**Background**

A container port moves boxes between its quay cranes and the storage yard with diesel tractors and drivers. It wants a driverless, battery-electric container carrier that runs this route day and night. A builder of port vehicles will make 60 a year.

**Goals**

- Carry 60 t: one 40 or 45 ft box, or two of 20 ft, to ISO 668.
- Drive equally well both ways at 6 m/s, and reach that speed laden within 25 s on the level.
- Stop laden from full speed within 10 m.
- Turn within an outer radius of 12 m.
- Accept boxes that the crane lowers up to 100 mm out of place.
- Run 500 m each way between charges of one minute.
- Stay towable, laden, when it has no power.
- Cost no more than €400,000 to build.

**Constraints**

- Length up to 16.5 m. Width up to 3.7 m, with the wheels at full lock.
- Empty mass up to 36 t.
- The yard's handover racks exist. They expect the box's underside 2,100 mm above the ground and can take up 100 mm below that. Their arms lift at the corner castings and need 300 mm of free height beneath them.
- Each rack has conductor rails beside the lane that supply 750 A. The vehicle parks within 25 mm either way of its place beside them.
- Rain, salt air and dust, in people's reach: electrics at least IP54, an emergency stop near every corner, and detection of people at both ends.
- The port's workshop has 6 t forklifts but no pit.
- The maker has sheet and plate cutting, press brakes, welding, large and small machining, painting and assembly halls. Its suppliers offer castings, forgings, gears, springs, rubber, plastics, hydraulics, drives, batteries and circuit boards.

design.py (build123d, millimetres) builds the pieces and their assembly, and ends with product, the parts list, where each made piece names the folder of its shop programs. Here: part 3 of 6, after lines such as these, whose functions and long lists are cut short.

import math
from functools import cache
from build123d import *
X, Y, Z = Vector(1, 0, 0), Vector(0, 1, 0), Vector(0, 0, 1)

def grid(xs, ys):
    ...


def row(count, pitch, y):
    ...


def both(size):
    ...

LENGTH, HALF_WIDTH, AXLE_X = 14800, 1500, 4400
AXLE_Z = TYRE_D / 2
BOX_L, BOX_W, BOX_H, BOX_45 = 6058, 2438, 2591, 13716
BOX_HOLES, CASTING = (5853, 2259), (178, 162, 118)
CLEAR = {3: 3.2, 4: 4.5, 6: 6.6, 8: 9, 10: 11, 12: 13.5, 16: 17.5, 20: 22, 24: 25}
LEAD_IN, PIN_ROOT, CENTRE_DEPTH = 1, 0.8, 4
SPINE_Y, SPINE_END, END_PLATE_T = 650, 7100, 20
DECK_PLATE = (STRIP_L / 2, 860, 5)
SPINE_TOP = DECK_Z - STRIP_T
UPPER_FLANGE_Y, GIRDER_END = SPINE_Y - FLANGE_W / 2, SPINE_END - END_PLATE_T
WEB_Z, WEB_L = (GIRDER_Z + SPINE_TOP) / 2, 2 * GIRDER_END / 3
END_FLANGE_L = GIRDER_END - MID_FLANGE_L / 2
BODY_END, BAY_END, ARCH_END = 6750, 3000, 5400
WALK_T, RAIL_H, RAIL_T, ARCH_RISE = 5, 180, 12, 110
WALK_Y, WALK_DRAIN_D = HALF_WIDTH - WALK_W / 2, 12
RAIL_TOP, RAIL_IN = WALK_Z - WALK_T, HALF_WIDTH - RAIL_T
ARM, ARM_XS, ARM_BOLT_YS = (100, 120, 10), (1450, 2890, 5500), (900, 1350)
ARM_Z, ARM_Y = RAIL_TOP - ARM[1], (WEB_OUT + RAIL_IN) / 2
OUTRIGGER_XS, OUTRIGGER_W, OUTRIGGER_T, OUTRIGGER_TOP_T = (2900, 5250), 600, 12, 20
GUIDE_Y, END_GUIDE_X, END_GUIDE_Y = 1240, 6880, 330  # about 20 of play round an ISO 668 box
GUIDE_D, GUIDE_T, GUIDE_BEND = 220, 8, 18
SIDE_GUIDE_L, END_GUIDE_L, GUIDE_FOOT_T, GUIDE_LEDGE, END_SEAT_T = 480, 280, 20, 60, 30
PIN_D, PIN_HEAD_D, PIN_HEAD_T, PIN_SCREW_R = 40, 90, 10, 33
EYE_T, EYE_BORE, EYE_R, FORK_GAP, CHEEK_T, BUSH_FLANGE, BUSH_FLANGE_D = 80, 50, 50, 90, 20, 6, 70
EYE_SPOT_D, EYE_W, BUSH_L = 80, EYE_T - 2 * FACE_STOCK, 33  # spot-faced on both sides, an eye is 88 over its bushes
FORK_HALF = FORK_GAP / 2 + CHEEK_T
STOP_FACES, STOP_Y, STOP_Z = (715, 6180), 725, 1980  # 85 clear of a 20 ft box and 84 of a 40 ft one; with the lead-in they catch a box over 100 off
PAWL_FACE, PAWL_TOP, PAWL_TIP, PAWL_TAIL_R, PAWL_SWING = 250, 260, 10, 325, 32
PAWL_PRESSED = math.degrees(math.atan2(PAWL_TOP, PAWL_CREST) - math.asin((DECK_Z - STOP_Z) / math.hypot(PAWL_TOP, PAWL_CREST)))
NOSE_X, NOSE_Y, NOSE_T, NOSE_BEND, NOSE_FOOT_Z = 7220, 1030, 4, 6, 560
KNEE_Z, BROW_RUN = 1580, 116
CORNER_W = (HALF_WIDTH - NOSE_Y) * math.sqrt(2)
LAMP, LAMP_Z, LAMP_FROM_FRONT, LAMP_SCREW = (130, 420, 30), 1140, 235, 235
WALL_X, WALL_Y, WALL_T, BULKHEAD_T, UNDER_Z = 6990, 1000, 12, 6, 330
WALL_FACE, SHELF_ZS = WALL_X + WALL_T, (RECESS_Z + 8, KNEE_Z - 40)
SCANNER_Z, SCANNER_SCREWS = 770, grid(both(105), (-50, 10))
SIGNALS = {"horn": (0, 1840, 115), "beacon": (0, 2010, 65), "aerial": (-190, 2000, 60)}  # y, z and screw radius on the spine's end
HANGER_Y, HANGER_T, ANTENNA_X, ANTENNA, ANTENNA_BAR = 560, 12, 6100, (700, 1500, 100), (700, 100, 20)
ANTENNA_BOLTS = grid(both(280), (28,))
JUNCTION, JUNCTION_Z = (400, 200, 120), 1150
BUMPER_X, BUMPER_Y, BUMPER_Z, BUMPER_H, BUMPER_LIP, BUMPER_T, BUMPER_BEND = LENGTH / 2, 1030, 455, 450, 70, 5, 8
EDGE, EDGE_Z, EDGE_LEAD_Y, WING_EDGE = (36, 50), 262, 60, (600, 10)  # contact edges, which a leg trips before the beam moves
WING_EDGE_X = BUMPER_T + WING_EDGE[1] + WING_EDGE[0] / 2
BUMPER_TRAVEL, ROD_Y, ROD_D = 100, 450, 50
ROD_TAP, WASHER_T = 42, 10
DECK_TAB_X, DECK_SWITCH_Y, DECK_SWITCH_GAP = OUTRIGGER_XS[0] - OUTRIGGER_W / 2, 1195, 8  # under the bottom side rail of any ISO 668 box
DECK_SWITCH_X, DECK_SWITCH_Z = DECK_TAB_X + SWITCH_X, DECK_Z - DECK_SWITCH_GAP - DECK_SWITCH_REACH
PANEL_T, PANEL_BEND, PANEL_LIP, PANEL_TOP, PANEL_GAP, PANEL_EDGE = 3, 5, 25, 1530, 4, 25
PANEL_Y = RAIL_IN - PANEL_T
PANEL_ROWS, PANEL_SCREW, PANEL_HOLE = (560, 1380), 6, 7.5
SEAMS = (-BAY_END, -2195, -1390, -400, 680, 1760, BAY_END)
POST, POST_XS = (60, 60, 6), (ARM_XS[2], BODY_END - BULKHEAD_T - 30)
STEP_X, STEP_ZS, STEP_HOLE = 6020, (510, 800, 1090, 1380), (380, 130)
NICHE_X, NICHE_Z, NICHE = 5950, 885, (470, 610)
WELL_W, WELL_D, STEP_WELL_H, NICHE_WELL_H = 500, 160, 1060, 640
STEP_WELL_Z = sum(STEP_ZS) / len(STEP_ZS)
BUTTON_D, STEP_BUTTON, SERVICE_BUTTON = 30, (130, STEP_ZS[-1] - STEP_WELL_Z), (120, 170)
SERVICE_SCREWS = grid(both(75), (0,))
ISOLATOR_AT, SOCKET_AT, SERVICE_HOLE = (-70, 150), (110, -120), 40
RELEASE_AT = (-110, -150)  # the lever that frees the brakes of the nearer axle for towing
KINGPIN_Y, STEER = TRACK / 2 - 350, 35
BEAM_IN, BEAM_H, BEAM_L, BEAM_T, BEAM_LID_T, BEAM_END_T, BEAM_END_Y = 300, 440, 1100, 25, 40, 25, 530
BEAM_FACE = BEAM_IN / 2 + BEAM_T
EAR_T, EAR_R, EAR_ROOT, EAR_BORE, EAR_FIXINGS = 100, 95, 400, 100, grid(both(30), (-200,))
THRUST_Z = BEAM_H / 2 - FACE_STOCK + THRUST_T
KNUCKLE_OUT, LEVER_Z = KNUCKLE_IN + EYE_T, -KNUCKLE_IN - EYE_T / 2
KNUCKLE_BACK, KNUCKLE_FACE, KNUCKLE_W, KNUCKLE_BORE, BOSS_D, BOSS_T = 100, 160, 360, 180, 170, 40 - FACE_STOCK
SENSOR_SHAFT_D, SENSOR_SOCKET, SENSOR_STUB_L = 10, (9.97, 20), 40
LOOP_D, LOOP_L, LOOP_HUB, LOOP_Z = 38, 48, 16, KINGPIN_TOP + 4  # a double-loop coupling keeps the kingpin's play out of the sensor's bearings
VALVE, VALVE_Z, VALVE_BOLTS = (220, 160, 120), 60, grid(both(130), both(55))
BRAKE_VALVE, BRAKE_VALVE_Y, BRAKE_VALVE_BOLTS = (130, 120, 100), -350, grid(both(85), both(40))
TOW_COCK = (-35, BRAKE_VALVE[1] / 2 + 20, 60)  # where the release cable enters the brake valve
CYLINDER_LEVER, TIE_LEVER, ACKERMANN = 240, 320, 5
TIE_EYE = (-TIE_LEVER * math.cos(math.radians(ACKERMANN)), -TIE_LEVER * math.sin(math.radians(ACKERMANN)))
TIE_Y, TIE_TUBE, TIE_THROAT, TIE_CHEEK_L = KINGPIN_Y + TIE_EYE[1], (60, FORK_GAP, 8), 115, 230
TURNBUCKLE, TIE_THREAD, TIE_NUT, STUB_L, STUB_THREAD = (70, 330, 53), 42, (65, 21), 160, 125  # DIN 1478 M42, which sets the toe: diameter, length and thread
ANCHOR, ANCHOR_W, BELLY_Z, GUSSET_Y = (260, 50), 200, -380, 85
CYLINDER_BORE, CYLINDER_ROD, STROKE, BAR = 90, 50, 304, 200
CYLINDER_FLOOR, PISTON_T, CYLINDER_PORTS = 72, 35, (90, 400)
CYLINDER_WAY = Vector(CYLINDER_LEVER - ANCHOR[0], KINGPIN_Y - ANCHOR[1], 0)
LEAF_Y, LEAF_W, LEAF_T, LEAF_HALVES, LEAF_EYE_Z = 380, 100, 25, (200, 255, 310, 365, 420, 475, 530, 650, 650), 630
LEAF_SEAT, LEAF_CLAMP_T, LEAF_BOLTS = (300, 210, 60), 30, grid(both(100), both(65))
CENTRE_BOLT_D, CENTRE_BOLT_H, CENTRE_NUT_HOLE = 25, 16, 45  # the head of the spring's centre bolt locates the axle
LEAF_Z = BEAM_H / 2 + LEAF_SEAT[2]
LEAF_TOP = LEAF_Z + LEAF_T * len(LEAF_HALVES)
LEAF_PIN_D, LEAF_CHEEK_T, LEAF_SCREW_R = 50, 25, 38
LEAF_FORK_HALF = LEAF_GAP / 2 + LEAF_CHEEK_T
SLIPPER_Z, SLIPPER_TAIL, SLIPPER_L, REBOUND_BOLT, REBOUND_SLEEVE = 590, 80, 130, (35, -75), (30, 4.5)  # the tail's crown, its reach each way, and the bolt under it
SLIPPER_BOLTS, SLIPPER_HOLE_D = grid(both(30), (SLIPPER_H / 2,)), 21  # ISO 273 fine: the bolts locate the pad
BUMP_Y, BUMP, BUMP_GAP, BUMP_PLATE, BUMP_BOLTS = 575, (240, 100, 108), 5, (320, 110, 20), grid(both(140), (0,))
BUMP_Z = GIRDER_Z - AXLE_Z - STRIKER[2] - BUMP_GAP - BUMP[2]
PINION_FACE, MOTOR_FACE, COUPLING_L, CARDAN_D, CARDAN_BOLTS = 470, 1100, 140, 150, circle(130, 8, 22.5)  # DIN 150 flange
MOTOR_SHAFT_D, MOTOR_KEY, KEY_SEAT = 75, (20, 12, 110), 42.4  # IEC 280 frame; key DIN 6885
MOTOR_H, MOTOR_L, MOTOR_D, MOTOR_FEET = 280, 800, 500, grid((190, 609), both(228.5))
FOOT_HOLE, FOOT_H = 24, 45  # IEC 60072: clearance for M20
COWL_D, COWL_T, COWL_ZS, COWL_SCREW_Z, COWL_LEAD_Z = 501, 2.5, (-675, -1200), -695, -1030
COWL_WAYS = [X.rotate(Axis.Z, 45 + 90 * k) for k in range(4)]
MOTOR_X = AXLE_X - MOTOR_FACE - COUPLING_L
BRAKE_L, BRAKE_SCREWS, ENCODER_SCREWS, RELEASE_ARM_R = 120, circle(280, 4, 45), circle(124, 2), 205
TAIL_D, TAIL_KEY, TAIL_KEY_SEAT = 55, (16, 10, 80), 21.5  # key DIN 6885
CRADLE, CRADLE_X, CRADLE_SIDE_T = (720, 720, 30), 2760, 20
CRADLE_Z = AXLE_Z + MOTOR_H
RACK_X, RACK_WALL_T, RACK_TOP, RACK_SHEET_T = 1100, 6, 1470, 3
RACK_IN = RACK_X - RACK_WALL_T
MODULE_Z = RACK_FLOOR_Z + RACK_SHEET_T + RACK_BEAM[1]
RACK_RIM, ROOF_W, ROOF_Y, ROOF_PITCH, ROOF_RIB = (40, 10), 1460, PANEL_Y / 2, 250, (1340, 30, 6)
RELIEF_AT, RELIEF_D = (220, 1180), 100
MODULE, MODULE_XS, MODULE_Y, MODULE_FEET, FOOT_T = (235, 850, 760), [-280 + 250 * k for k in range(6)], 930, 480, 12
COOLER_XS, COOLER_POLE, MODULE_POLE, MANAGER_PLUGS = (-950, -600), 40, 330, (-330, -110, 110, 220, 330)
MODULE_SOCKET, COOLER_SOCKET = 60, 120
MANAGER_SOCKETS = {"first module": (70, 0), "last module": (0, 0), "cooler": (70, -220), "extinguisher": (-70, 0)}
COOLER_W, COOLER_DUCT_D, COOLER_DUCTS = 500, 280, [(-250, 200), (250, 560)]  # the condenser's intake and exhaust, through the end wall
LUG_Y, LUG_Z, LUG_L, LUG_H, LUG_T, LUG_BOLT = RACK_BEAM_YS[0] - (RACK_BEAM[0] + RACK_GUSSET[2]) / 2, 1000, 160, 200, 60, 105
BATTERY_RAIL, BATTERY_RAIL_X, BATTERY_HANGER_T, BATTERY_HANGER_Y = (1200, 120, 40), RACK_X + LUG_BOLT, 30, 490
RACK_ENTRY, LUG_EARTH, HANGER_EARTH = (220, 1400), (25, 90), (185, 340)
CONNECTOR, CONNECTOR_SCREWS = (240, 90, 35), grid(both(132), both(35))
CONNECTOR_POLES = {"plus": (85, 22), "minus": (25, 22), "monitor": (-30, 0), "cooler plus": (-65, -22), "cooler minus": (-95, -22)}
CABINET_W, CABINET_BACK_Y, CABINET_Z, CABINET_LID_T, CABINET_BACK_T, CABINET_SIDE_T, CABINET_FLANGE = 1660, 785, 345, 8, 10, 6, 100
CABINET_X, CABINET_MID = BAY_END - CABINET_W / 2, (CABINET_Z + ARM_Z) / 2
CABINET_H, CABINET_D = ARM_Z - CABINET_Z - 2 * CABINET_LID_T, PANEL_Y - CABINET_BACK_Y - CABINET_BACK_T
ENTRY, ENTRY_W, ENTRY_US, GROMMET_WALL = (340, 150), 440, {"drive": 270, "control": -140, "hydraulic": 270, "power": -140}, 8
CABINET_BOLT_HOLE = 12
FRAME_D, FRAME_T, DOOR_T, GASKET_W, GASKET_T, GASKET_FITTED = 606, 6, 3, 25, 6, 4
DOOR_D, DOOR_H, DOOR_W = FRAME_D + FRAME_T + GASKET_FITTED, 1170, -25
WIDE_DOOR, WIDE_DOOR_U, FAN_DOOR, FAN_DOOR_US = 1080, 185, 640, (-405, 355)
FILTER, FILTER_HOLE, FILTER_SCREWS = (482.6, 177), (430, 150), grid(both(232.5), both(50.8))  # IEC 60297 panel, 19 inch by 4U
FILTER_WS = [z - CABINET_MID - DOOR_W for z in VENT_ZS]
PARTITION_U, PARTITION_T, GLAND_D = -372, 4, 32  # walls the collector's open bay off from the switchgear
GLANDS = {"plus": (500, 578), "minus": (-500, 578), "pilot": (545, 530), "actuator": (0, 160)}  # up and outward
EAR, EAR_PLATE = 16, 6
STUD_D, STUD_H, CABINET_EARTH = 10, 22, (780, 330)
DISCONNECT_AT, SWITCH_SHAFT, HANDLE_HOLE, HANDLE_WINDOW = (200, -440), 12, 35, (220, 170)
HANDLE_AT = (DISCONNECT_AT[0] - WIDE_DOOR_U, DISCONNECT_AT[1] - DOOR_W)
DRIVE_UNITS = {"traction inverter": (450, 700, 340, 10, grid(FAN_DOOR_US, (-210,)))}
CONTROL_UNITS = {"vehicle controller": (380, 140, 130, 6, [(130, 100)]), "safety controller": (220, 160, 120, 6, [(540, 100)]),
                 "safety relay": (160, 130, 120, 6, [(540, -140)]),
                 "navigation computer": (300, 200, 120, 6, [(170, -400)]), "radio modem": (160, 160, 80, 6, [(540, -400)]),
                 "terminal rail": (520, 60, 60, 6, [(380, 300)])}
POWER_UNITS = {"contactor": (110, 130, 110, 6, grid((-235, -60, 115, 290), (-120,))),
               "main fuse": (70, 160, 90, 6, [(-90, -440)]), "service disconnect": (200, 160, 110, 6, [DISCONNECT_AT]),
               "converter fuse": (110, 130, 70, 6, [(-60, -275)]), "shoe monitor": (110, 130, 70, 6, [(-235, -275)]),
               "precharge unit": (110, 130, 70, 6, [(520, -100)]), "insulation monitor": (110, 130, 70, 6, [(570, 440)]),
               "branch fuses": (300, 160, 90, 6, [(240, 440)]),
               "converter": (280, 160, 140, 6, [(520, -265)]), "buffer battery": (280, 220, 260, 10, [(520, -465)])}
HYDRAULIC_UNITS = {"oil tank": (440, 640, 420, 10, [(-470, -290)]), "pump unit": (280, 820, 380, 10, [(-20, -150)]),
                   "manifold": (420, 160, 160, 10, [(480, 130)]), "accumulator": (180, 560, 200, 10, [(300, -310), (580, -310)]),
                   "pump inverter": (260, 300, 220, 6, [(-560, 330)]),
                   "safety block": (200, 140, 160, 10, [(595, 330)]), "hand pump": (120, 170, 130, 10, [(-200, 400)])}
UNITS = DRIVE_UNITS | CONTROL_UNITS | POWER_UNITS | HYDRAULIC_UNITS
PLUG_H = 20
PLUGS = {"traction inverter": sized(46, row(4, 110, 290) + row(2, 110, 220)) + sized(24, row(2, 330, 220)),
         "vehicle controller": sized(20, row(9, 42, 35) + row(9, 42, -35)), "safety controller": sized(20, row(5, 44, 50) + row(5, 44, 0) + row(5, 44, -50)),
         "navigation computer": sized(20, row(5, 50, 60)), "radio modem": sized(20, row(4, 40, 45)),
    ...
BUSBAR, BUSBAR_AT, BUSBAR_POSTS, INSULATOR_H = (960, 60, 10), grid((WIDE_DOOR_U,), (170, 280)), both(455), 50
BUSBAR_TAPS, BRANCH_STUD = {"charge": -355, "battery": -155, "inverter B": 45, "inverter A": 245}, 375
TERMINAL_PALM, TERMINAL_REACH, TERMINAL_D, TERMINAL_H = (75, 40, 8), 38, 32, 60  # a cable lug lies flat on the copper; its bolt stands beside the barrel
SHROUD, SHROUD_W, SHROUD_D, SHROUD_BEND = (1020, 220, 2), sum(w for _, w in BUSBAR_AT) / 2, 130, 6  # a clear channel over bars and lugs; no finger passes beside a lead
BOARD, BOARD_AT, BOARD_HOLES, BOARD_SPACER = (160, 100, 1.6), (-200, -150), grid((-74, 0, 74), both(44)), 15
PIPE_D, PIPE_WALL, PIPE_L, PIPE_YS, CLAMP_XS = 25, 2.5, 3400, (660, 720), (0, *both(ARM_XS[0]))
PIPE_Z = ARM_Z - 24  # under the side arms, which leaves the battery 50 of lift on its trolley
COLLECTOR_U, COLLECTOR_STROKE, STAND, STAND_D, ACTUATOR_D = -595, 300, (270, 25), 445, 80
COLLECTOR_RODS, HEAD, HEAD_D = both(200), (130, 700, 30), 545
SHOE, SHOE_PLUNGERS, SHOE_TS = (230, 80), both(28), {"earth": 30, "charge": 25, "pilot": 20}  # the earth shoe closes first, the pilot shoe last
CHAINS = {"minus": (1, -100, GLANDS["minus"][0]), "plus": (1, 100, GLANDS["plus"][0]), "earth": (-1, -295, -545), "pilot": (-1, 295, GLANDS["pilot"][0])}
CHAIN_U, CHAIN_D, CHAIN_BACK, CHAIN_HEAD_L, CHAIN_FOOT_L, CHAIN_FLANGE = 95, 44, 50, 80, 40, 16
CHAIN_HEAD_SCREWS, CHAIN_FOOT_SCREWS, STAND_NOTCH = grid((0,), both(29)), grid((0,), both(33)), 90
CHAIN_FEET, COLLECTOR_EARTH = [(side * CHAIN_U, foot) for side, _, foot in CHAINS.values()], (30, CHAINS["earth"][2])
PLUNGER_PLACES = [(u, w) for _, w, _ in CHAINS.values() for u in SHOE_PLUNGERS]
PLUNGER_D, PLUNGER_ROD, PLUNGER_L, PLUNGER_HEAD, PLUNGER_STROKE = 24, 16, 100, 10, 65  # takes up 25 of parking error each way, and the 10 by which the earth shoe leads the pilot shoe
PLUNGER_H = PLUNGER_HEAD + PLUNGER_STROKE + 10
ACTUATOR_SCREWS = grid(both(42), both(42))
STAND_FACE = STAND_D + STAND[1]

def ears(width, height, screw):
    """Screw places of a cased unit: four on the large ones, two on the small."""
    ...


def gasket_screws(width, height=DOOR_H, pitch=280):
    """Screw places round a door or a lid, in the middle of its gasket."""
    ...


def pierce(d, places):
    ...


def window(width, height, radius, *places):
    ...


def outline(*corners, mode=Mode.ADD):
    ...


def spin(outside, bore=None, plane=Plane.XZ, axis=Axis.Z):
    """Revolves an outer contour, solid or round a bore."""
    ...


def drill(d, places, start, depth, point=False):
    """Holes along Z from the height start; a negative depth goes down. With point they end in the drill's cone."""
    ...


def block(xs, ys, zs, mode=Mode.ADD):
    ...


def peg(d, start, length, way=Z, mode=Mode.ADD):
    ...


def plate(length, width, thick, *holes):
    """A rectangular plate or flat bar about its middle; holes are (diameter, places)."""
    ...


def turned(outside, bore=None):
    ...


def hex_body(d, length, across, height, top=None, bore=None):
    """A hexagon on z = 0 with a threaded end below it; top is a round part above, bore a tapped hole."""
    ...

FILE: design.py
# ==== Bought: traction motor, along Z from the shoulder of its shaft; its feet point to +Y

def make_motor_stator():
    r = MOTOR_D / 2
    with BuildPart() as p:
        spin([(90, -MOTOR_L), (175, -MOTOR_L), (r - 30, 50 - MOTOR_L), (r - 30, -55), (150, -20), (90, -20), (80, -1)],
             [(27.6, -MOTOR_L), (27.6, 60 - MOTOR_L), (140.5, 60 - MOTOR_L), (140.5, -70), (42.6, -70), (42.6, -1)])
        with Locations((0, 0, -MOTOR_L / 2)), PolarLocations(r - 18, 24):
            Box(36, 9, MOTOR_L - 180)
        for x, _ in MOTOR_FEET[::2]:
            block(both(270), (MOTOR_H - FOOT_H, MOTOR_H), (-x - 50, -x + 50))
            block(both(170), (150, MOTOR_H - FOOT_H), (-x - 30, -x + 30))
        block(both(130), (-r - 130, 40 - r), (-560, -280))
        for x, y in MOTOR_FEET:
            peg(FOOT_HOLE, (y, MOTOR_H, -x), FOOT_H, -Y, Mode.SUBTRACT)
        for way in COWL_WAYS:
            peg(20, way * (r - 35) + Z * COWL_SCREW_Z, 35.25, way)
            peg(8, way * (r - 16) + Z * COWL_SCREW_Z, 17, way, Mode.SUBTRACT)
        drill(12, BRAKE_SCREWS, -MOTOR_L, 28)
    return p.part


def make_motor_rotor():
    tail = -MOTOR_L - BRAKE_L
    with BuildPart() as p:
        spin([(12.5, tail - 55), (12.5, tail), (TAIL_D / 2, tail), (TAIL_D / 2, 60.2 - MOTOR_L), (50, 60.2 - MOTOR_L), (50, 120 - MOTOR_L), (140, 120 - MOTOR_L), (140, -130),
              (50, -130), (50, -70.2), (42.5, -70.2), (42.5, 0), (MOTOR_SHAFT_D / 2, 0), (MOTOR_SHAFT_D / 2, COUPLING_L - 3)])
        block((30, 40), both(MOTOR_KEY[0] / 2), (15, 15 + MOTOR_KEY[2]), Mode.SUBTRACT)
        block((TAIL_KEY_SEAT, 30), both(TAIL_KEY[0] / 2), [side - MOTOR_L - BRAKE_L / 2 for side in both(TAIL_KEY[2] / 2)], Mode.SUBTRACT)
    return p.part


def make_motor_blower():
    """A cowl over brake and encoder; its own motor blows along the ribs at any road speed."""
    (front, back), inner, outer = COWL_ZS, COWL_D / 2, COWL_D / 2 + COWL_T
    with BuildPart() as p:
        spin([(outer, front), (outer, back + 20), (outer - 20, back), (0, back)], [(inner, front), (inner, back + 21), (inner - 18, back + COWL_T), (0, back + COWL_T)])
        with BuildSketch(Plane.XY.offset(back)):
            for r in range(220, 90, -16):
                Circle(r)
                Circle(r - 11, mode=Mode.SUBTRACT)
            with PolarLocations(0, 2, angular_range=180):
                Rectangle(COWL_D, 24, mode=Mode.SUBTRACT)
        extrude(amount=COWL_T, mode=Mode.SUBTRACT)
        peg(150, (0, 0, back), 130)
        with Locations((0, 0, back + 100)), PolarLocations(150, 7):
            Box(170, 80, 3, rotation=(30, 0, 0))
        peg(30, (0, 0, back), PLUG_H, -Z)
        for way in COWL_WAYS:
            peg(CLEAR[8], way * (inner - 2) + Z * COWL_SCREW_Z, 6, way, Mode.SUBTRACT)
        peg(12, (-COWL_D, 0, COWL_LEAD_Z), 2 * COWL_D, X, Mode.SUBTRACT)
        peg(16, (0, 0, COWL_LEAD_Z), COWL_D, Y, Mode.SUBTRACT)
    return p.part


def parallel_key(width, height, length):
    return plate(height, width, length)


def make_parking_brake_disc():
    with BuildPart() as p:
        spin([(115, 15), (115, 35), (45, 35), (45, BRAKE_L - 15)], [(TAIL_D / 2 - 0.01, 15), (TAIL_D / 2 - 0.01, BRAKE_L - 15)])
        block((0, TAIL_KEY_SEAT + TAIL_KEY[1] + 0.3), both(TAIL_KEY[0] / 2), (0, BRAKE_L), Mode.SUBTRACT)
    return p.part


def make_parking_brake():
    """Its release arm and the cable's abutment stand up inside the cowl; the arm is drawn fixed"""
    with BuildPart() as p:
        spin([(160, 0), (160, BRAKE_L)], [(36, 0), (36, 14.8), (116, 14.8), (116, 35.2), (45.2, 35.2), (45.2, BRAKE_L - 14.8), (36, BRAKE_L - 14.8), (36, BRAKE_L)])
        for z in (40, BRAKE_L - 12):
            block(both(15), (-150, -RELEASE_ARM_R - 15), (z, z + 12))
        peg(5, (0, -RELEASE_ARM_R, 40), BRAKE_L - 40)
        drill(CLEAR[12], BRAKE_SCREWS, 0, BRAKE_L)
        drill(6, ENCODER_SCREWS, BRAKE_L, -16)
    return p.part


def flanged(d, height, screw_r, screw, bore=0, dome=6):
    """A round unit on a flange with two screw holes."""
    with BuildPart() as p:
        with BuildSketch():
            SlotOverall(2 * screw_r + 26, min(d, 50))
            pierce(CLEAR[screw], grid(both(screw_r), (0,)))
        extrude(amount=EAR_PLATE)
        peg(d, (0, 0, 0), height)
        fillet(p.edges().group_by(Axis.Z)[-1], dome)
        if bore:
            drill(bore, [(0, 0)], 0, height - 8)
    return p.part


# ==== Bought: suspension and steering

def make_leaf_spring():
    """The inboard end has an eye; at the other the two longest leaves end in a crowned tail. The pack is drawn as one solid"""
    flat, reach, eye, top = LEAF_SEAT[0] / 2, LEAF_HALVES[-1], LEAF_PIN_D / 2, len(LEAF_HALVES)
    rise, knee = LEAF_EYE_Z - eye - LEAF_TOP, reach - SLIPPER_TAIL

    def along(x, leaf):
        return x, leaf * LEAF_T + rise * (max(abs(x) - flat, 0) / (reach - flat)) ** 2

    def curve(start, end, leaf):
        ThreePointArc(along(start, leaf), along((start + end) / 2, leaf), along(end, leaf))

    def tail(leaf):
        start = along(knee, leaf)
        return ThreePointArc(start, (reach, SLIPPER_Z - LEAF_Z - (top - leaf) * LEAF_T), (reach + SLIPPER_TAIL, start[1])) @ 1

    with BuildPart() as p:
        with BuildSketch():
            with BuildLine():
                for way, last in ((-1, -reach), (1, knee)):
                    tips = [way * x for x in (flat, *LEAF_HALVES[:-2])]
                    for leaf, (start, end) in enumerate(zip(tips, tips[1:])):
                        curve(start, end, leaf)
                        Line(along(end, leaf), along(end, leaf + 1))
                    curve(tips[-1], last, top - 2)
                    curve(tips[0], last, top)
                Line(along(-reach, top - 2), along(-reach, top))
                Line(tail(top - 2), tail(top))
                for leaf in (0, top):
                    Line(along(-flat, leaf), along(flat, leaf))
            make_face()
            with Locations((-reach, LEAF_EYE_Z - LEAF_Z)):
                Circle(eye + LEAF_T + 3)
                Circle(eye + 0.05, mode=Mode.SUBTRACT)
        extrude(amount=LEAF_W / 2, both=True)
        peg(CENTRE_BOLT_D - 0.1, (0, 0, 0), CENTRE_BOLT_H, -Y)
        peg(30, (0, top * LEAF_T, 0), 22, Y)
    return p.part


def make_bump_stop():
    """Four layers of rubber, bonded between steel sheets on a base plate."""
    length, width, height = BUMP
    with BuildPart() as p:
        block(both(BUMP_PLATE[0] / 2), both(width / 2), (0, EAR_PLATE))
        with BuildSketch() as s:
            RectangleRounded(length, width, 20)
        extrude(s.sketch, height)
        for k in range(1, 4):
            z = EAR_PLATE + k * (height - EAR_PLATE) / 4
            block(both(length / 2 + 2), both(width / 2 + 2), (z - 1, z + 1))
        drill(CLEAR[12], BUMP_BOLTS, 0, EAR_PLATE)
    return p.part


def make_cylinder_barrel():
    """Along Z from its anchor pin, which lies along Y."""
    with BuildPart() as p:
        peg(CYLINDER_BORE + 20, (0, 0, 62), 373)
        drill(CYLINDER_BORE, [(0, 0)], CYLINDER_FLOOR, STROKE + PISTON_T)
        drill(CYLINDER_ROD + 0.1, [(0, 0)], 435, -40)
        peg(90, (0, 0.5 - FORK_GAP / 2, 0), FORK_GAP - 1, Y)
        block(both(35), both(FORK_GAP / 2 - 0.5), (0, 62))
        peg(PIN_D + 0.05, (0, -FORK_HALF, 0), 2 * FORK_HALF, Y, Mode.SUBTRACT)
        for z in CYLINDER_PORTS:
            peg(32, (50, 0, z), 22, X)
    return p.part


def make_cylinder_rod():
    pin, piston = CYLINDER_WAY.length, CYLINDER_FLOOR + STROKE / 2
    with BuildPart() as p:
        spin([(CYLINDER_BORE / 2 - 0.05, piston), (CYLINDER_BORE / 2 - 0.05, piston + PISTON_T), (CYLINDER_ROD / 2, piston + PISTON_T), (CYLINDER_ROD / 2, pin - 112)])
        block(both(28), both(FORK_HALF), (pin - 112, pin))
        peg(2 * EYE_R, (0, -FORK_HALF, pin), 2 * FORK_HALF, Y)
        block(both(60), both(FORK_GAP / 2), (pin - 92, pin + 60), Mode.SUBTRACT)
        peg(PIN_D + 0.05, (0, -FORK_HALF, pin), 2 * FORK_HALF, Y, Mode.SUBTRACT)
        for side in both(1):
            peg(PIN_D + 2 * LEAD_IN, (0, side * FORK_HALF, pin), LEAD_IN, -Y * side, Mode.SUBTRACT)
        peg(10, (0, -FORK_HALF, pin - PIN_SCREW_R), 2 * FORK_HALF, Y, Mode.SUBTRACT)
    return p.part


def make_turnbuckle():
    """Along Z about its middle, with a cross hole for the setting bar."""
    d, length, nut = TURNBUCKLE
    with BuildPart() as p:
        spin([(d / 2 - 5, -length / 2), (d / 2, nut - length / 2), (d / 2, length / 2 - nut), (d / 2 - 5, length / 2)], [(TIE_THREAD / 2, z) for z in both(length / 2)])
        drill(d - 16, [(0, 0)], nut - length / 2, length - 2 * nut)
        peg(16, (-d, 0, 0), 2 * d, X, Mode.SUBTRACT)
    return p.part


def make_stub_end():
    """Its threaded end lies on z = 0; its plain end slides into a tie cap."""
    r, plain = TIE_THREAD / 2, (TIE_THREAD - 0.1) / 2
    return turned([(r - 2, 0), (r, 2), (r, STUB_THREAD), (plain, STUB_THREAD), (plain, STUB_L - 2), (plain - 2, STUB_L)])


def make_sensor_coupling():
    """Two slit clamp hubs, joined by two crossed loops of polyurethane."""
    with BuildPart() as p:
        for plane, middle in ((Plane.XZ, LOOP_L / 2 - 7), (Plane.YZ, LOOP_L / 2 + 7)):
            with BuildSketch(plane):
                with Locations((0, middle)):
                    SlotOverall(LOOP_D, 18)
                    SlotOverall(LOOP_D - 6, 12, mode=Mode.SUBTRACT)
            extrude(amount=8, both=True)
        for start in (0, LOOP_L - LOOP_HUB):
            peg(24, (0, 0, start), LOOP_HUB)
            drill(SENSOR_SHAFT_D, [(0, 0)], start, LOOP_HUB)
        for start in (0, LOOP_L - 9):
            block((0, 12), both(0.75), (start, start + 9), Mode.SUBTRACT)
    return p.part


def make_steering_valve():
    width, height, depth = VALVE
    with BuildPart() as p:
        block(both(width / 2 + 35), both(height / 2), (0, 12))
        block(both(width / 2), both(height / 2), (12, depth))
        block(both(45), both(35), (depth, depth + 65))
        peg(52, (-105, 0, depth + 35), 210, X)
        drill(CLEAR[10], VALVE_BOLTS, 0, 12)
    return p.part


def make_brake_valve():
    """A valve block with its accumulator in front, its two solenoids below and the towing cock on top."""
    width, height, depth = BRAKE_VALVE
    with BuildPart() as p:
        peg(150, (0, 0, depth + 15), 170)
        fillet(p.edges().filter_by(GeomType.CIRCLE), 55)
        peg(36, (0, 0, depth), 16)
        block(both(width / 2 + 35), both(height / 2), (0, 12))
        block(both(width / 2), both(height / 2), (12, depth))
        for u in both(30):
            peg(45, (u, -height / 2, 60), 55, -Y)
        peg(26, TOW_COCK, 25, -Y)
        drill(CLEAR[10], BRAKE_VALVE_BOLTS, 0, 12)
    return p.part


# ==== Bought: battery, electrics and hydraulics

def case(width, height, depth, screw):
    """A unit's housing on its mounting plate."""
    block(both(width / 2 + 2 * EAR - 2), both(height / 2), (0, EAR_PLATE))
    with BuildSketch() as s:
        RectangleRounded(width, height, 6)
    extrude(s.sketch, depth)
    drill(CLEAR[screw], ears(width, height, screw), 0, EAR_PLATE)


def plugs(name, depth):
    for d, u, w in PLUGS[name]:
        peg(d, (u, w, depth - 10), PLUG_H + 10)


def cased(name, bays=0, fans=0):
    """Bays are the plug-in modules on its front, fans the openings of its cooler."""
    width, height, depth, screw, _ = UNITS[name]
    with BuildPart() as p:
        case(width, height, depth, screw)
        for k in range(1, bays):
            block((width * (k / bays - 0.5) - 1.5, width * (k / bays - 0.5) + 1.5), both(height / 2), (depth - 8, depth), Mode.SUBTRACT)
        if fans:
            drill(0.8 * width / fans, [(width * ((k + 0.5) / fans - 0.5), width / fans / 2 - height / 2) for k in range(fans)], depth, -15)
        plugs(name, depth)
    return p.part


def make_service_disconnect():
    """Its square extension shaft reaches through the door into the handle."""
    depth = UNITS["service disconnect"][2]
    with BuildPart() as p:
        add(cased("service disconnect"))
        peg(50, (0, 0, depth), 40)
        block(both(SWITCH_SHAFT / 2), both(SWITCH_SHAFT / 2), (depth, DOOR_D + DOOR_T + 18))
    return p.part


def make_disconnect_handle():
    """A cone leads the shaft into its socket."""
    with BuildPart() as p:
        add(flanged(110, 30, SERVICE_SCREWS[1][0], 6))
        block(both(14), (-30, 70), (30, 60))
        peg(10, (-14, 55, 45), 28, X, Mode.SUBTRACT)
        block(both(SWITCH_SHAFT / 2 + 0.2), both(SWITCH_SHAFT / 2 + 0.2), (0, 24), Mode.SUBTRACT)
        Cone(16, 9, 7, align=(Align.CENTER, Align.CENTER, Align.MIN), mode=Mode.SUBTRACT)
    return p.part


def make_safety_block():
    """Its gauge stands on its front, above the ports."""
    depth = UNITS["safety block"][2]
    with BuildPart() as p:
        add(cased("safety block"))
        peg(63, (0, 35, depth), 30)
    return p.part


def make_hand_pump():
    """Its lever is plugged into the socket on its front."""
    depth = UNITS["hand pump"][2]
    with BuildPart() as p:
        add(cased("hand pump"))
        peg(36, (0, 30, depth), 110)
        drill(25, [(0, 30)], depth + 110, -70)
    return p.part


def make_junction_box():
    with BuildPart() as p:
        case(*JUNCTION, 6)
        plugs("junction box", JUNCTION[2])
    return p.part


def make_pump_unit():
    """An upright motor with the gear pump below it."""
    width, height, depth, screw, _ = UNITS["pump unit"]
    axis = depth / 2 + 20
    with BuildPart() as p:
        block(both(width / 2 + 2 * EAR - 2), both(height / 2), (0, EAR_PLATE))
        block(both(90), (-100, 340), (EAR_PLATE, 120))
        peg(width - 30, (0, -140, axis), height / 2 + 140, Y)
        with Locations(Plane((0, 130, axis), X, Y)), PolarLocations(width / 2 - 12, 16):
            Box(24, 6, 440)
        peg(210, (0, -240, axis), 100, Y)
        block(both(80), (-height / 2, -240), (axis - 80, axis + 80))
        block(both(70), (180, 340), (axis + 110, axis + 200))
        drill(CLEAR[screw], ears(width, height, screw), 0, EAR_PLATE)
    return p.part


def make_accumulator():
    width, height, depth, screw, _ = UNITS["accumulator"]
    with BuildPart() as p:
        peg(width, (0, -height / 2, depth / 2 + 10), height, Y)
        fillet(p.edges().filter_by(GeomType.CIRCLE), 70)
        peg(36, (0, height / 2 - 90, depth / 2), depth / 2 + PLUG_H)
        block(both(width / 2 + 2 * EAR - 2), both(height / 2), (0, EAR_PLATE))
        for w in both(140):
            block(both(60), (w - 20, w + 20), (EAR_PLATE, 60))
        drill(CLEAR[screw], ears(width, height, screw), 0, EAR_PLATE)
    return p.part


def rack_unit(width, length, height, feet=(0,)):
    """A case that stands on two beams of the rack."""
    block(both(width / 2), both(MODULE_FEET + 13), (0, FOOT_T))
    with BuildSketch() as s:
        RectangleRounded(width, length, 15)
    extrude(s.sketch, height)
    drill(CLEAR[10], grid(feet, both(MODULE_FEET)), 0, FOOT_T)


def make_battery_module():
    """The plus pole is the larger one, at +Y, so that a lead's plug fits one pole only. The two small sockets are the cell monitor's."""
    with BuildPart() as p:
        rack_unit(*MODULE)
        for y, d in zip(both(MODULE_POLE), (44, 56)):
            peg(d, (0, y, MODULE[2]), PLUG_H)
        for x in both(MODULE_SOCKET):
            peg(20, (x, 0, MODULE[2]), PLUG_H)
        for z in range(120, MODULE[2] - 60, 130):
            block(both(MODULE[0] / 2 - 25), (-MODULE[1] / 2, 6 - MODULE[1] / 2), (z, z + 90), Mode.SUBTRACT)
    return p.part


def make_battery_cooler():
    """Two collars lead the condenser's air in and out through the rack's end wall; the cold side blows into the aisle between the modules."""
    feet, wall = both((COOLER_XS[1] - COOLER_XS[0]) / 2), RACK_IN + sum(COOLER_XS) / 2 - GASKET_FITTED
    with BuildPart() as p:
        rack_unit(COOLER_W, MODULE[1], MODULE[2], feet)
        for y, z in COOLER_DUCTS:
            peg(COOLER_DUCT_D + 2 * GASKET_W, (0, y, z), wall, -X)
            peg(COOLER_DUCT_D, (25 - COOLER_W / 2, y, z), wall, -X, Mode.SUBTRACT)
            peg(COOLER_DUCT_D, (0, MODULE[1] / 2, z), 25, -Y, Mode.SUBTRACT)
        for x in both(COOLER_POLE):
            peg(30, (x, MODULE_POLE, MODULE[2]), PLUG_H)
        peg(20, (COOLER_SOCKET, MODULE_POLE, MODULE[2]), PLUG_H)
    return p.part


def make_battery_manager():
    with BuildPart() as p:
        rack_unit(*MODULE)
        for y in MANAGER_PLUGS:
            peg(44, (0, y, MODULE[2]), PLUG_H)
        for x, y in MANAGER_SOCKETS.values():
            peg(20, (x, y, MODULE[2]), PLUG_H)
    return p.part


def make_extinguisher():
    with BuildPart() as p:
        peg(220, (0, 0, 40), 620)
        fillet(p.edges().filter_by(GeomType.CIRCLE), 70)
        rack_unit(MODULE[0], 260, 60)
        peg(60, (0, 0, 659), 71)
    return p.part


def make_grommet():
    """Drawn as its frame, without the split inserts that seal and grip each lead"""
    with BuildPart() as p:
        with BuildSketch():
            RectangleRounded(ENTRY[0] + 2, ENTRY[1] + 2, 31)
        extrude(amount=-14)
        with BuildSketch(Plane.XY.offset(-CABINET_BACK_T)):
            RectangleRounded(ENTRY[0] + 5, ENTRY[1] + 5, 32.5)
        extrude(amount=-4)
        with BuildSketch():
            RectangleRounded(ENTRY[0] + 20, ENTRY[1] + 20, 40)
        extrude(amount=5)
        with BuildSketch():
            RectangleRounded(ENTRY[0] - 2 * GROMMET_WALL, ENTRY[1] - 2 * GROMMET_WALL, 30 - GROMMET_WALL)
        extrude(amount=14, both=True, mode=Mode.SUBTRACT)
    return p.part


def make_battery_connector():
    """Its flange lies on z = 0, with a socket for each lead on both sides."""
    width, height, depth = CONNECTOR
    with BuildPart() as p:
        with BuildSketch():
            RectangleRounded(width + 50, height + 24, 10)
            pierce(CLEAR[6], CONNECTOR_SCREWS)
        extrude(amount=EAR_PLATE)
        with BuildSketch() as s:
            RectangleRounded(width, height, 10)
        extrude(s.sketch, depth - PLUG_H, both=True)
        for name, (u, w) in CONNECTOR_POLES.items():
            peg(42 if name in ("plus", "minus") else 22, (u, w, -depth), 2 * depth)
    return p.part


def make_cable_gland():
    with BuildPart() as p:
        add(hex_body(GLAND_D, 12, 36, 8, top=(35, 22)))
        drill(25, [(0, 0)], 30, -42)
    return p.part


def make_lead_grommet():
    """Lines the walkway's hole round the lead of a deck switch; its collar lies on z = 0."""
    r = WALK_DRAIN_D / 2
    with BuildPart() as p:
        spin([(r - 1, -WALK_T - 3), (r + 1, -WALK_T), (r + 0.2, -WALK_T), (r + 0.2, 0), (r + 3, 0), (r + 3, 2)], [(3, -WALK_T - 3), (3, 2)])
    return p.part


def make_drain_vent():
    """Pushed up into the floor; its barb lies on the inside."""
    r = CABINET_BOLT_HOLE / 2
    return turned([(r + 5, -3), (r + 5, 0), (r + 0.2, 0), (r + 0.2, CABINET_LID_T), (r + 1, CABINET_LID_T), (r - 1, CABINET_LID_T + 3)])


def gasket(width, height, screws):
    with BuildPart() as p:
        with BuildSketch():
            RectangleRounded(width, height, 10)
            window(width - 2 * GASKET_W, height - 2 * GASKET_W, 10)
            pierce(PANEL_HOLE, screws)
        extrude(amount=-GASKET_T)
    return p.part


def door_gasket(width):
    return gasket(width, DOOR_H, gasket_screws(width))


def air_filter(fans=0):
    """Its hood reaches out to the cover's slots; the fans stand behind the door."""
    width, height = FILTER_HOLE
    reach = CABINET_D - DOOR_D - DOOR_T - 2
    with BuildPart() as p:
        block(both(FILTER[0] / 2), both(FILTER[1] / 2), (0, DOOR_T))
        block(both(width / 2), both(height / 2), (-90 if fans else -10, reach))
        block(both(width / 2 - 2), both(height / 2 - 2), (25, reach), Mode.SUBTRACT)
        if fans:
            drill(height - 15, row(fans, width / fans, 0), -90, 15)
        drill(CLEAR[6], FILTER_SCREWS, 0, DOOR_T)
    return p.part


def make_cable_lug():
    """Its barrel stands on the origin, square to the palm."""
    length, width, thick = TERMINAL_PALM
    with BuildPart() as p:
        block((width / 2 - length, width / 2), both(width / 2), (0, thick))
        peg(TERMINAL_D, (0, 0, 0), TERMINAL_H)
        drill(CLEAR[12], [(-TERMINAL_REACH, 0)], 0, thick)
    return p.part


def make_chain_head():
    """The moving end of an energy chain: it bridges the lug's palm and hoods its barrel."""
    width, palm = TERMINAL_PALM[1] + 1, TERMINAL_PALM[2] + 0.5
    with BuildPart() as p:
        with BuildSketch():
            SlotOverall(SHOE[1] - 2, 36, rotation=90)
        extrude(amount=CHAIN_FLANGE)
        peg(CHAIN_D, (0, 0, palm), CHAIN_HEAD_L - palm)
        block(both(width), both(width / 2), (0, palm), Mode.SUBTRACT)
        drill(TERMINAL_D + 2, [(0, 0)], 0, CHAIN_HEAD_L)
        drill(CLEAR[6], CHAIN_HEAD_SCREWS, 0, CHAIN_FLANGE)
    return p.part


def make_chain_foot():
    """The fixed end: its flange lies on the stand's face, and its bush reaches through to the chain and grips the lead."""
    with BuildPart() as p:
        with BuildSketch():
            SlotOverall(86, CHAIN_D + 14, rotation=90)
            pierce(CLEAR[6], CHAIN_FOOT_SCREWS)
        extrude(amount=EAR_PLATE)
        peg(CHAIN_D, (0, 0, 0), STAND[1] + CHAIN_FOOT_L, -Z)
        drill(28, [(0, 0)], EAR_PLATE, -EAR_PLATE - STAND[1] - CHAIN_FOOT_L)
    return p.part


def contact_edge(length, screws):
    """A rubber section on an aluminium rail, which is screwed from behind."""
    height, depth = EDGE
    with BuildPart() as p:
        block(both(length / 2), both(height / 2), (0, depth))
        fillet(p.edges().filter_by(Axis.X).group_by(Axis.Z)[-1], height / 2 - 2)
        drill(PANEL_SCREW, screws, 0, 10)
    return p.part


def make_pipe_clamp():
    """Its two halves and their bolt are drawn as one block"""
    middle = sum(PIPE_YS) / 2
    with BuildPart() as p:
        block(both(20), both(60), (-22, ARM_Z - PIPE_Z))
        for y in PIPE_YS:
            peg(PIPE_D, (-20, y - middle, 0), 40, X, Mode.SUBTRACT)
    return p.part


def spacer(d, height, screw, stud, depth=16):
    """A round post with a stud below and a tapped hole above."""
    with BuildPart() as p:
        spin([(screw / 2, -stud), (screw / 2, 0), (d / 2, 0), (d / 2, height)])
        drill(screw, [(0, 0)], height, -depth)
    return p.part


def make_actuator_case():
    with BuildPart() as p:
        with BuildSketch():
            RectangleRounded(110, 110, 12)
            pierce(CLEAR[8], ACTUATOR_SCREWS)
        extrude(amount=12)
        peg(ACTUATOR_D, (0, 0, 0), 440, -Z)
        drill(36.1, [(0, 0)], 12, -30)
        drill(50.1, [(0, 0)], -18, -COLLECTOR_STROKE - 30)
    return p.part


def make_actuator_rod():
    nut, tip = -18 - COLLECTOR_STROKE, HEAD_D - STAND_FACE
    with BuildPart() as p:
        spin([(25, nut - 30), (25, nut), (18, nut), (18, tip)])
        drill(16, [(0, 0)], tip, -ROD_TAP)
    return p.part


def make_plunger_case():
    with BuildPart() as p:
        add(hex_body(PLUNGER_D, PLUNGER_L, 30, PLUNGER_HEAD))
        drill(PLUNGER_ROD + 0.1, [(0, 0)], PLUNGER_HEAD, 2 - PLUNGER_HEAD - PLUNGER_L)
        drill(PLUNGER_ROD + 3.1, [(0, 0)], PLUNGER_STROKE + 10 - PLUNGER_L, -PLUNGER_STROKE - 8)
    return p.part


def make_plunger_rod():
    """Its spring, inside the case, is left out"""
    foot, r = PLUNGER_STROKE + 2 - PLUNGER_L, PLUNGER_ROD / 2
    with BuildPart() as p:
        spin([(r + 1.5, foot), (r + 1.5, foot + 8), (r, foot + 8), (r, PLUNGER_H)])
        drill(8, [(0, 0)], PLUNGER_H, -16)
    return p.part


def make_lamp():
    with BuildPart() as p:
        with BuildSketch():
            RectangleRounded(LAMP[0], LAMP[1], 40)
        extrude(amount=LAMP[2])
        chamfer(p.edges().group_by(Axis.Z)[-1], 10)
        with BuildSketch():
            SlotOverall(2 * LAMP_SCREW + 30, 50, rotation=90)
        extrude(amount=EAR_PLATE)
        drill(CLEAR[4], grid((0,), both(LAMP_SCREW)), 0, EAR_PLATE)
    return p.part


def make_laser_scanner():
    with BuildPart() as p:
        block(both(120), both(65), (0, EAR_PLATE))
        block(both(80), both(85), (0, 150))
        block(both(80), (10, 85), (150, 235))
        peg(140, (0, -85, 160), 95, Y)
        drill(CLEAR[6], SCANNER_SCREWS, 0, EAR_PLATE)
    return p.part


def make_transponder_antenna():
    bolts = [(x, side * (HANGER_Y + y)) for x, y in ANTENNA_BOLTS for side in both(1)]
    with BuildPart() as p:
        with BuildSketch():
            RectangleRounded(*ANTENNA[:2], 40)
        extrude(amount=-ANTENNA[2])
        chamfer(p.edges().group_by(Axis.Z)[0], 15)
        drill(CLEAR[16], bolts, 0, -ANTENNA[2])
        drill(44, bolts, -32, -ANTENNA[2])
        peg(30, (200, 0, 0), PLUG_H)
    return p.part


def make_stop_button():
    return turned([(13, -55), (13, -20), (BUTTON_D / 2, -20), (BUTTON_D / 2, 0), (45, 0), (45, 4), (16, 8), (16, 22), (30, 22), (30, 30), (18, 38)])


def make_isolator():
    with BuildPart() as p:
        add(flanged(120, 70, SERVICE_SCREWS[1][0], 6))
        block(both(14), both(55), (70, 100))
    return p.part


def make_release_lever():
    """Pulled down past centre it stays, and holds both cables drawn. It is drawn fixed"""
    with BuildPart() as p:
        add(flanged(90, 50, SERVICE_SCREWS[1][0], 6))
        block(both(12), (-15, 130), (50, 70))
        peg(32, (0, 110, 60), 100, Y)
    return p.part


def make_container():
    """About the middle of its underside, on which it rests."""
    x, y, z = BOX_L / 2, BOX_W / 2, BOX_H - 12
    with BuildPart() as p:
        side = [(-2919 + 278 * k + run, y - 4 - depth) for k in range(21) for run, depth in ((35, 0), (103, 36), (175, 36), (243, 0))]
        with BuildSketch():
            outline((20 - x, y - 4), *side, (x - 20, y - 4), (x - 20, 4 - y), *[(u, -v) for u, v in side[::-1]], (20 - x, 4 - y))
        extrude(amount=z - 20)
        block(both(x - 4), both(y - 2), (0, 150))
        block(both(x - 4), both(y - 2), (z - 90, z - 6))
        for a, b in grid(both(1), both(1)):
            block((a * (x - 2), a * (x - 150)), (b * (y - 1), b * (y - 150)), (0, z - 10))
            for low in (-12, z - CASTING[2]):
                block((a * x, a * (x - CASTING[0])), (b * y, b * (y - CASTING[1])), (low, low + CASTING[2]))
                peg(52, (a * BOX_HOLES[0] / 2, b * y, low + CASTING[2] / 2), 30, -Y * b, Mode.SUBTRACT)
            block((a * BOX_HOLES[0] / 2 - 62, a * BOX_HOLES[0] / 2 + 62), (b * BOX_HOLES[1] / 2 - 32, b * BOX_HOLES[1] / 2 + 32), (z - 40, z), Mode.SUBTRACT)
        for v in (*both(250), *both(700)):
            peg(34, (x - 22, v, 100), z - 150)
        block(both(x - 60), both(y - 50), (160, z - 100), Mode.SUBTRACT)
    return p.part


# ==== Where the pieces stand

def at(x, y, z, normal=Z, along=X):
    return Plane((x, y, z), along, normal).location


def lengthwise(x, y, z):
    """For an upright plate whose X runs along the vehicle."""
    return at(x, y, z, -Y, X)


def crosswise(x, y, z):
    """For an upright plate whose X runs across the vehicle."""
    return at(x, y, z, X, Y)


def twin(place, own):
    """The same piece on the other side of the middle plane; own is the axis along which the piece itself is symmetric."""
    plane = Plane(place)
    origin, along, normal = (Vector(v.X, -v.Y, v.Z) for v in (plane.origin, plane.x_dir, plane.z_dir))
    return Plane(origin, -along if own == "x" else along, -normal if own == "z" else normal).location


def sides(*places, own="z"):
    return [*places, *[twin(place, own) for place in places]]


def ends(*places):
    return [turn * place for turn in (Location(), Rot(0, 0, 180)) for place in places]


def corners(*places, own="z"):
    return ends(*sides(*places, own=own))


def within(frames, *places):
    return [frame * place for frame in frames for place in places]


def spots(points, z, down=False):
    return [at(x, y, z, -Z if down else Z) for x, y in points]


END_NAMES, CORNER_NAMES = ("A", "B"), ("A left", "A right", "B left", "B right")
AXLE = Pos(AXLE_X, 0, AXLE_Z)
AXLES = ends(AXLE)
KINGPIN_AT = AXLE * Pos(0, KINGPIN_Y, 0)
WHEEL_ENDS = corners(KINGPIN_AT * at(0, 0, 0, Y), own="y")
CYLINDER_AT = AXLE * at(*ANCHOR, LEVER_Z, CYLINDER_WAY, CYLINDER_WAY.cross(Z))
MOTORS = ends(crosswise(MOTOR_X, 0, AXLE_Z))
BRAKES = within(MOTORS, at(0, 0, -MOTOR_L, -Z))
CARDANS = ends(at(AXLE_X - MOTOR_FACE, 0, AXLE_Z, X, Y))
VALVES = ends(AXLE * crosswise(BEAM_FACE, 0, VALVE_Z))
BRAKE_VALVES = ends(AXLE * crosswise(BEAM_FACE, BRAKE_VALVE_Y, VALVE_Z))
BUMP_STOPS = corners(AXLE * Pos(0, BUMP_Y, BUMP_Z), own="y")
KINGPINS = corners(*[KINGPIN_AT * at(0, 0, side * (KNUCKLE_OUT + BOSS_T), Z * side) for side in (1, -1)], own="y")
LOWER_EARS, UPPER_EARS = (corners(KINGPIN_AT * at(0, 0, side * (BEAM_H - EAR_T) / 2, Z * side, X * side), own="x") for side in both(1))
EARS = [ear for pair in zip(LOWER_EARS, UPPER_EARS) for ear in pair]
LEVER_AT, THRUST_BEARINGS = KINGPIN_AT * Pos(0, 0, LEVER_Z), corners(KINGPIN_AT * Pos(0, 0, -THRUST_Z), own="y")
TURNBUCKLES = within(AXLES, at(TIE_EYE[0], 0, LEVER_Z, Y))
TIE_HALVES = within(TURNBUCKLES, Location(), Rot(180, 0, 0))
LEVER_EYES = corners(*[KINGPIN_AT * Pos(x, y, LEVER_Z) for x, y in ((CYLINDER_LEVER, 0), TIE_EYE)], own="y")

TIE_PINS = corners(AXLE * at(TIE_EYE[0], TIE_Y, LEVER_Z + FORK_HALF, Z, -Y), own="y")
ROD_PINS = corners(KINGPIN_AT * at(CYLINDER_LEVER, 0, LEVER_Z + FORK_HALF, Z, -CYLINDER_WAY), own="y")
ANCHOR_PINS = corners(AXLE * at(*ANCHOR, LEVER_Z + FORK_HALF, Z, Y), own="y")
LEAF_PINS = corners(AXLE * at(-LEAF_HALVES[-1], LEAF_Y + LEAF_FORK_HALF, LEAF_EYE_Z, Y, Z), own="y")
SLIPPER_AT = AXLE * Pos(LEAF_HALVES[-1], LEAF_Y, SLIPPER_Z)
SLIPPER_BOLT_HEADS, REBOUND_HEADS = (corners(*[SLIPPER_AT * at(x, LEAF_FORK_HALF, z, Y) for x, z in bolts], own="y") for bolts in (SLIPPER_BOLTS, [REBOUND_BOLT]))
MOTOR_BOLTS = ends(*[Pos(MOTOR_X - x, y, CRADLE_Z + CRADLE[2]) for x, y in MOTOR_FEET])
LEAF_CLAMPS = corners(AXLE * Pos(0, LEAF_Y, LEAF_TOP + LEAF_CLAMP_T), own="y")
STOP_PIVOTS = [(STOP_FACES[0] - PAWL_FACE, 1), (STOP_FACES[1] + PAWL_FACE, -1)]  # x, and the way the nose points
STOPS = corners(*[at(x, STOP_Y, STOP_Z, -Y * way, X * way) for x, way in STOP_PIVOTS])
UNDER_BOX = [STOP_FACES[0] < stop.position.X for stop in STOPS]
PAWLS = [stop * Rot(0, 0, -PAWL_PRESSED * under) for stop, under in zip(STOPS, UNDER_BOX)]
STOP_PINS = corners(*[at(x, STOP_Y + FORK_HALF, STOP_Z, Y, -Z) for x, _ in STOP_PIVOTS], own="y")
SIDE_GUIDES = corners(*[Pos(x, GUIDE_Y, SPINE_TOP) for x in OUTRIGGER_XS], own="x")
END_GUIDES = corners(at(END_GUIDE_X, END_GUIDE_Y, SPINE_TOP + END_SEAT_T, Z, -Y), own="x")
NOSE_CORNER = at((NOSE_X + BODY_END) / 2, (NOSE_Y + HALF_WIDTH) / 2, KNEE_Z, X + Y, Y - X)
LAMP_AT = NOSE_CORNER * Pos(LAMP_FROM_FRONT - CORNER_W / 2, LAMP_Z - KNEE_Z, 0)
BUMPER_SLEEVES = ends(*[crosswise(WALL_FACE, y, BUMPER_Z) for y in both(ROD_Y)])
WING_AT = at(BUMPER_X, BUMPER_Y, BUMPER_Z, X + Y, Y - X)
BEAM_EDGE_AT, WING_EDGE_AT = at(BUMPER_X, 0, EDGE_Z, X, Y), WING_AT * Pos(WING_EDGE_X, EDGE_Z - BUMPER_Z, 0)
BEAM_EDGES, WING_EDGES = ends(BEAM_EDGE_AT), corners(WING_EDGE_AT, own="y")
DECK_SWITCHES = ends(at(DECK_SWITCH_X, DECK_SWITCH_Y, DECK_SWITCH_Z, -Z))
JUNCTIONS = ends(at(WALL_X, 0, JUNCTION_Z, -X, -Y))
SCANNERS = ends(crosswise(WALL_FACE, 0, SCANNER_Z))
SIGNAL_AT = {name: ends(crosswise(SPINE_END, y, z)) for name, (y, z, _) in SIGNALS.items()}
STEP_WELLS = ends(lengthwise(STEP_X, -PANEL_Y, STEP_WELL_Z))
SERVICE_WELLS = ends(lengthwise(-NICHE_X, -PANEL_Y, NICHE_Z))
STEP_BUTTONS, SERVICE_BUTTONS = (within(wells, Pos(*place, PANEL_T - WELL_D)) for wells, place in ((STEP_WELLS, STEP_BUTTON), (SERVICE_WELLS, SERVICE_BUTTON)))
SERVICE_UNITS = within(SERVICE_WELLS, *spots((ISOLATOR_AT, SOCKET_AT, RELEASE_AT), PANEL_T - WELL_D))
ISOLATORS, PENDANT_SOCKETS, RELEASE_LEVERS = (SERVICE_UNITS[k::3] for k in range(3))
BAY_PANELS = [lengthwise((a + b) / 2, -PANEL_Y, 0) for a, b in zip(SEAMS, SEAMS[1:])]
PANEL_SCREWS = [lengthwise(x, -RAIL_IN, z) for x in (*[x for a, b in zip(SEAMS, SEAMS[1:]) for x in (a + PANEL_EDGE, b - PANEL_EDGE)], *POST_XS, *[-x for x in POST_XS]) for z in PANEL_ROWS]
CABINETS = dict(zip(("drive", "control", "hydraulic", "power"), ends(*[lengthwise(x, -CABINET_BACK_Y - CABINET_BACK_T, CABINET_MID) for x in both(CABINET_X)])))
DOOR_FRAMES = {name: frame * Pos(0, 0, FRAME_D) for name, frame in CABINETS.items()}
WIDE_DOORS = within([CABINETS["control"], CABINETS["power"]], Pos(WIDE_DOOR_U, DOOR_W, DOOR_D))
HANDLE = WIDE_DOORS[1] * Pos(*HANDLE_AT, DOOR_T)
FAN_DOORS = within([CABINETS["drive"]], *spots(grid(FAN_DOOR_US, (DOOR_W,)), DOOR_D))
FILTER_FANS, OUTLET_FILTERS = (within(FAN_DOORS, Pos(0, w, DOOR_T)) for w in FILTER_WS)
GLAND_AT = {name: CABINETS["power"] * at(PARTITION_U + PARTITION_T / 2, w, depth, X, Y) for name, (w, depth) in GLANDS.items()}
CABINET_FLOORS = [corners(Pos(CABINET_X, (PANEL_Y + CABINET_BACK_Y) / 2, CABINET_Z + CABINET_LID_T / 2))[k] for k in (2, 1, 0, 3)]
DRAIN_VENTS = [Pos(math.copysign(x, floor.position.X), math.copysign(y, floor.position.Y), CABINET_Z) for floor in CABINET_FLOORS for x, y in grid(ARM_XS[:2], ARM_BOLT_YS)]
CABINET_UNITS = {"drive": DRIVE_UNITS, "control": CONTROL_UNITS, "hydraulic": HYDRAULIC_UNITS, "power": POWER_UNITS}
UNIT_AT = {name: within([CABINETS[cabinet]], *spots(size[4], 0)) for cabinet, units in CABINET_UNITS.items() for name, size in units.items()}
MULLIONS = ends(*[lengthwise(x, -PANEL_Y, CABINET_MID) for x in (SEAMS[1], SEAMS[5])])
BUSBARS = within([CABINETS["power"]], *spots(BUSBAR_AT, 0))
SHROUD_AT = CABINETS["power"] * Pos(WIDE_DOOR_U, SHROUD_W, 0)
BOARD_PLACE = CABINETS["control"] * Pos(*BOARD_AT, 0)
COLLECTOR = CABINETS["power"] * Pos(COLLECTOR_U, 0, 0)
COLLECTOR_SLEEVES = within([COLLECTOR], *spots(grid((0,), COLLECTOR_RODS), STAND_FACE))
SLEEVES = BUMPER_SLEEVES + COLLECTOR_SLEEVES
SHOE_D = HEAD_D + HEAD[2] + PLUNGER_H
PLUNGERS = within([COLLECTOR], *spots(PLUNGER_PLACES, HEAD_D + HEAD[2]))
SHOES = within([COLLECTOR], *[at(0, w, SHOE_D, Z, X * side) for side, w, _ in CHAINS.values()])
SHOE_LUGS, FOOT_PLACES = within(SHOES, at(CHAIN_U, 0, 0, -Z)), within([COLLECTOR], *spots(CHAIN_FEET, STAND_FACE))
BUSBAR_LUGS = within(BUSBARS, *spots(grid(BUSBAR_TAPS.values(), (0,)), INSULATOR_H + BUSBAR[2]))
HANGER_AT, LUG_AT = lengthwise(BATTERY_RAIL_X, BATTERY_HANGER_Y, LUG_Z - BATTERY_RAIL[2]), lengthwise(RACK_X, LUG_Y, LUG_Z)
HANGER_STUDS = corners(HANGER_AT * at(*HANGER_EARTH, -BATTERY_HANGER_T / 2, -Z), own="y")
CABINET_STUDS = [CABINETS[name] * at(math.copysign(CABINET_EARTH[0], ENTRY_US[name]), CABINET_EARTH[1], -CABINET_BACK_T, -Z) for name in ("hydraulic", "control", "drive", "power")]
RACK_STUDS = [LUG_AT * Pos(*LUG_EARTH, LUG_T / 2), HANGER_AT * Pos(*HANGER_EARTH, BATTERY_HANGER_T / 2)]
MODULES = ends(*[Pos(x, -MODULE_Y, MODULE_Z) * Rot(0, 0, 180 * k) for k, x in enumerate(MODULE_XS)])  # every second one is turned round, so minus stands beside plus
CONNECTOR_AT, RELIEF_VENT = (at(-RACK_X, *place, -X, -Y) for place in (RACK_ENTRY, RELIEF_AT))
COOLER_AT = Pos(sum(COOLER_XS) / 2, -MODULE_Y, MODULE_Z)
EXTINGUISHER_AT, MANAGER_AT = (Rot(0, 0, 180) * Pos(x, -MODULE_Y, MODULE_Z) for x in COOLER_XS)
LIDS = ends(Pos(0, ROOF_Y, RACK_TOP + GASKET_FITTED))
DECK_PLATE_XS = [(k + 0.5) * DECK_PLATE[0] for k in range(3)]
DECK_PLATE_Z = SPINE_TOP + DECK_PLATE[2] / 2


def unit_screws(units, screw):
    return [place for name, size in units.items() if size[3] == screw for place in within(UNIT_AT[name], *spots(ears(*size[:2], screw), EAR_PLATE))]


def eye_bushes(eyes):
    return within(eyes, at(0, 0, EYE_W / 2), at(0, 0, -EYE_W / 2, -Z))


def pin_screws(pins, radius=PIN_SCREW_R):
    return within(pins, Pos(radius, 0, PIN_HEAD_T))


def nipples(pins):
    return within(pins, Pos(0, 0, PIN_HEAD_T))


def lug_bolts(lugs):
    return within(lugs, Pos(-TERMINAL_REACH, 0, TERMINAL_PALM[2]))


def guide_cheeks(guides, length, count):
    return within(guides, *[crosswise(x, y, GUIDE_FOOT_T) for x, y in row(count, (length - 4 * GUIDE_T) / (count - 1), 0)])


def flanges(middle, z):
    return [Pos(0, y, z) for y in both(middle)], [Pos(x, y, z) for x, y in grid(both(GIRDER_END - END_FLANGE_L / 2), both(middle))]


def webs(y):
    return [lengthwise(x, side, WEB_Z) for side in both(y) for x in (-WEB_L, 0, WEB_L)]


COPIES, PLACED, COUNT, LABELS = {}, {}, {}, {}


def put(key, piece, places):
    """Copies of a piece, noted under key: its name, and after a colon its use if it has several."""
    name = key.split(":")[0]
    copies = [place * piece for place in places]
    COPIES[key] = [f"{name}-{COUNT.get(name, 0) + k + 1}" for k in range(len(copies))]
    COUNT[name] = COUNT.get(name, 0) + len(copies)
    PLACED.update(zip(COPIES[key], copies))
    if piece.label:
        LABELS[name] = piece.label
    return copies


# ==== Lists of copies for the product

def names(*keys, part=0, of=1):
    """The copies noted under keys, or one of their equal shares (an end, a corner, a cabinet)."""
    return [name for key in keys for name in COPIES[key][part * len(COPIES[key]) // of:(part + 1) * len(COPIES[key]) // of]]


def one(key, number=0):
    return COPIES[key][number]


@cache
def extent(name):
    box = PLACED[name].bounding_box()
    return tuple(box.min), tuple(box.max)


def joined(how, first, *others, gap=1.2):
    """A join between each copy of first and each copy of the others that it meets."""
    def meet(a, b):
        shared = sorted(min(extent(a)[1][i], extent(b)[1][i]) - max(extent(a)[0][i], extent(b)[0][i]) for i in range(3))
        return shared[0] > -gap and shared[2] > 30
    return [[a, b, how] for a in names(first) for b in names(*others) if (a < b or b not in COPIES[first]) and meet(a, b)]


def paired(how, first, second):
    """A join between each copy of first and the copy of second that it belongs to."""
    return [[a, COPIES[second][k * len(COPIES[second]) // len(COPIES[first])], how] for k, a in enumerate(COPIES[first])]


def own(place):
    return Plane(place).z_dir
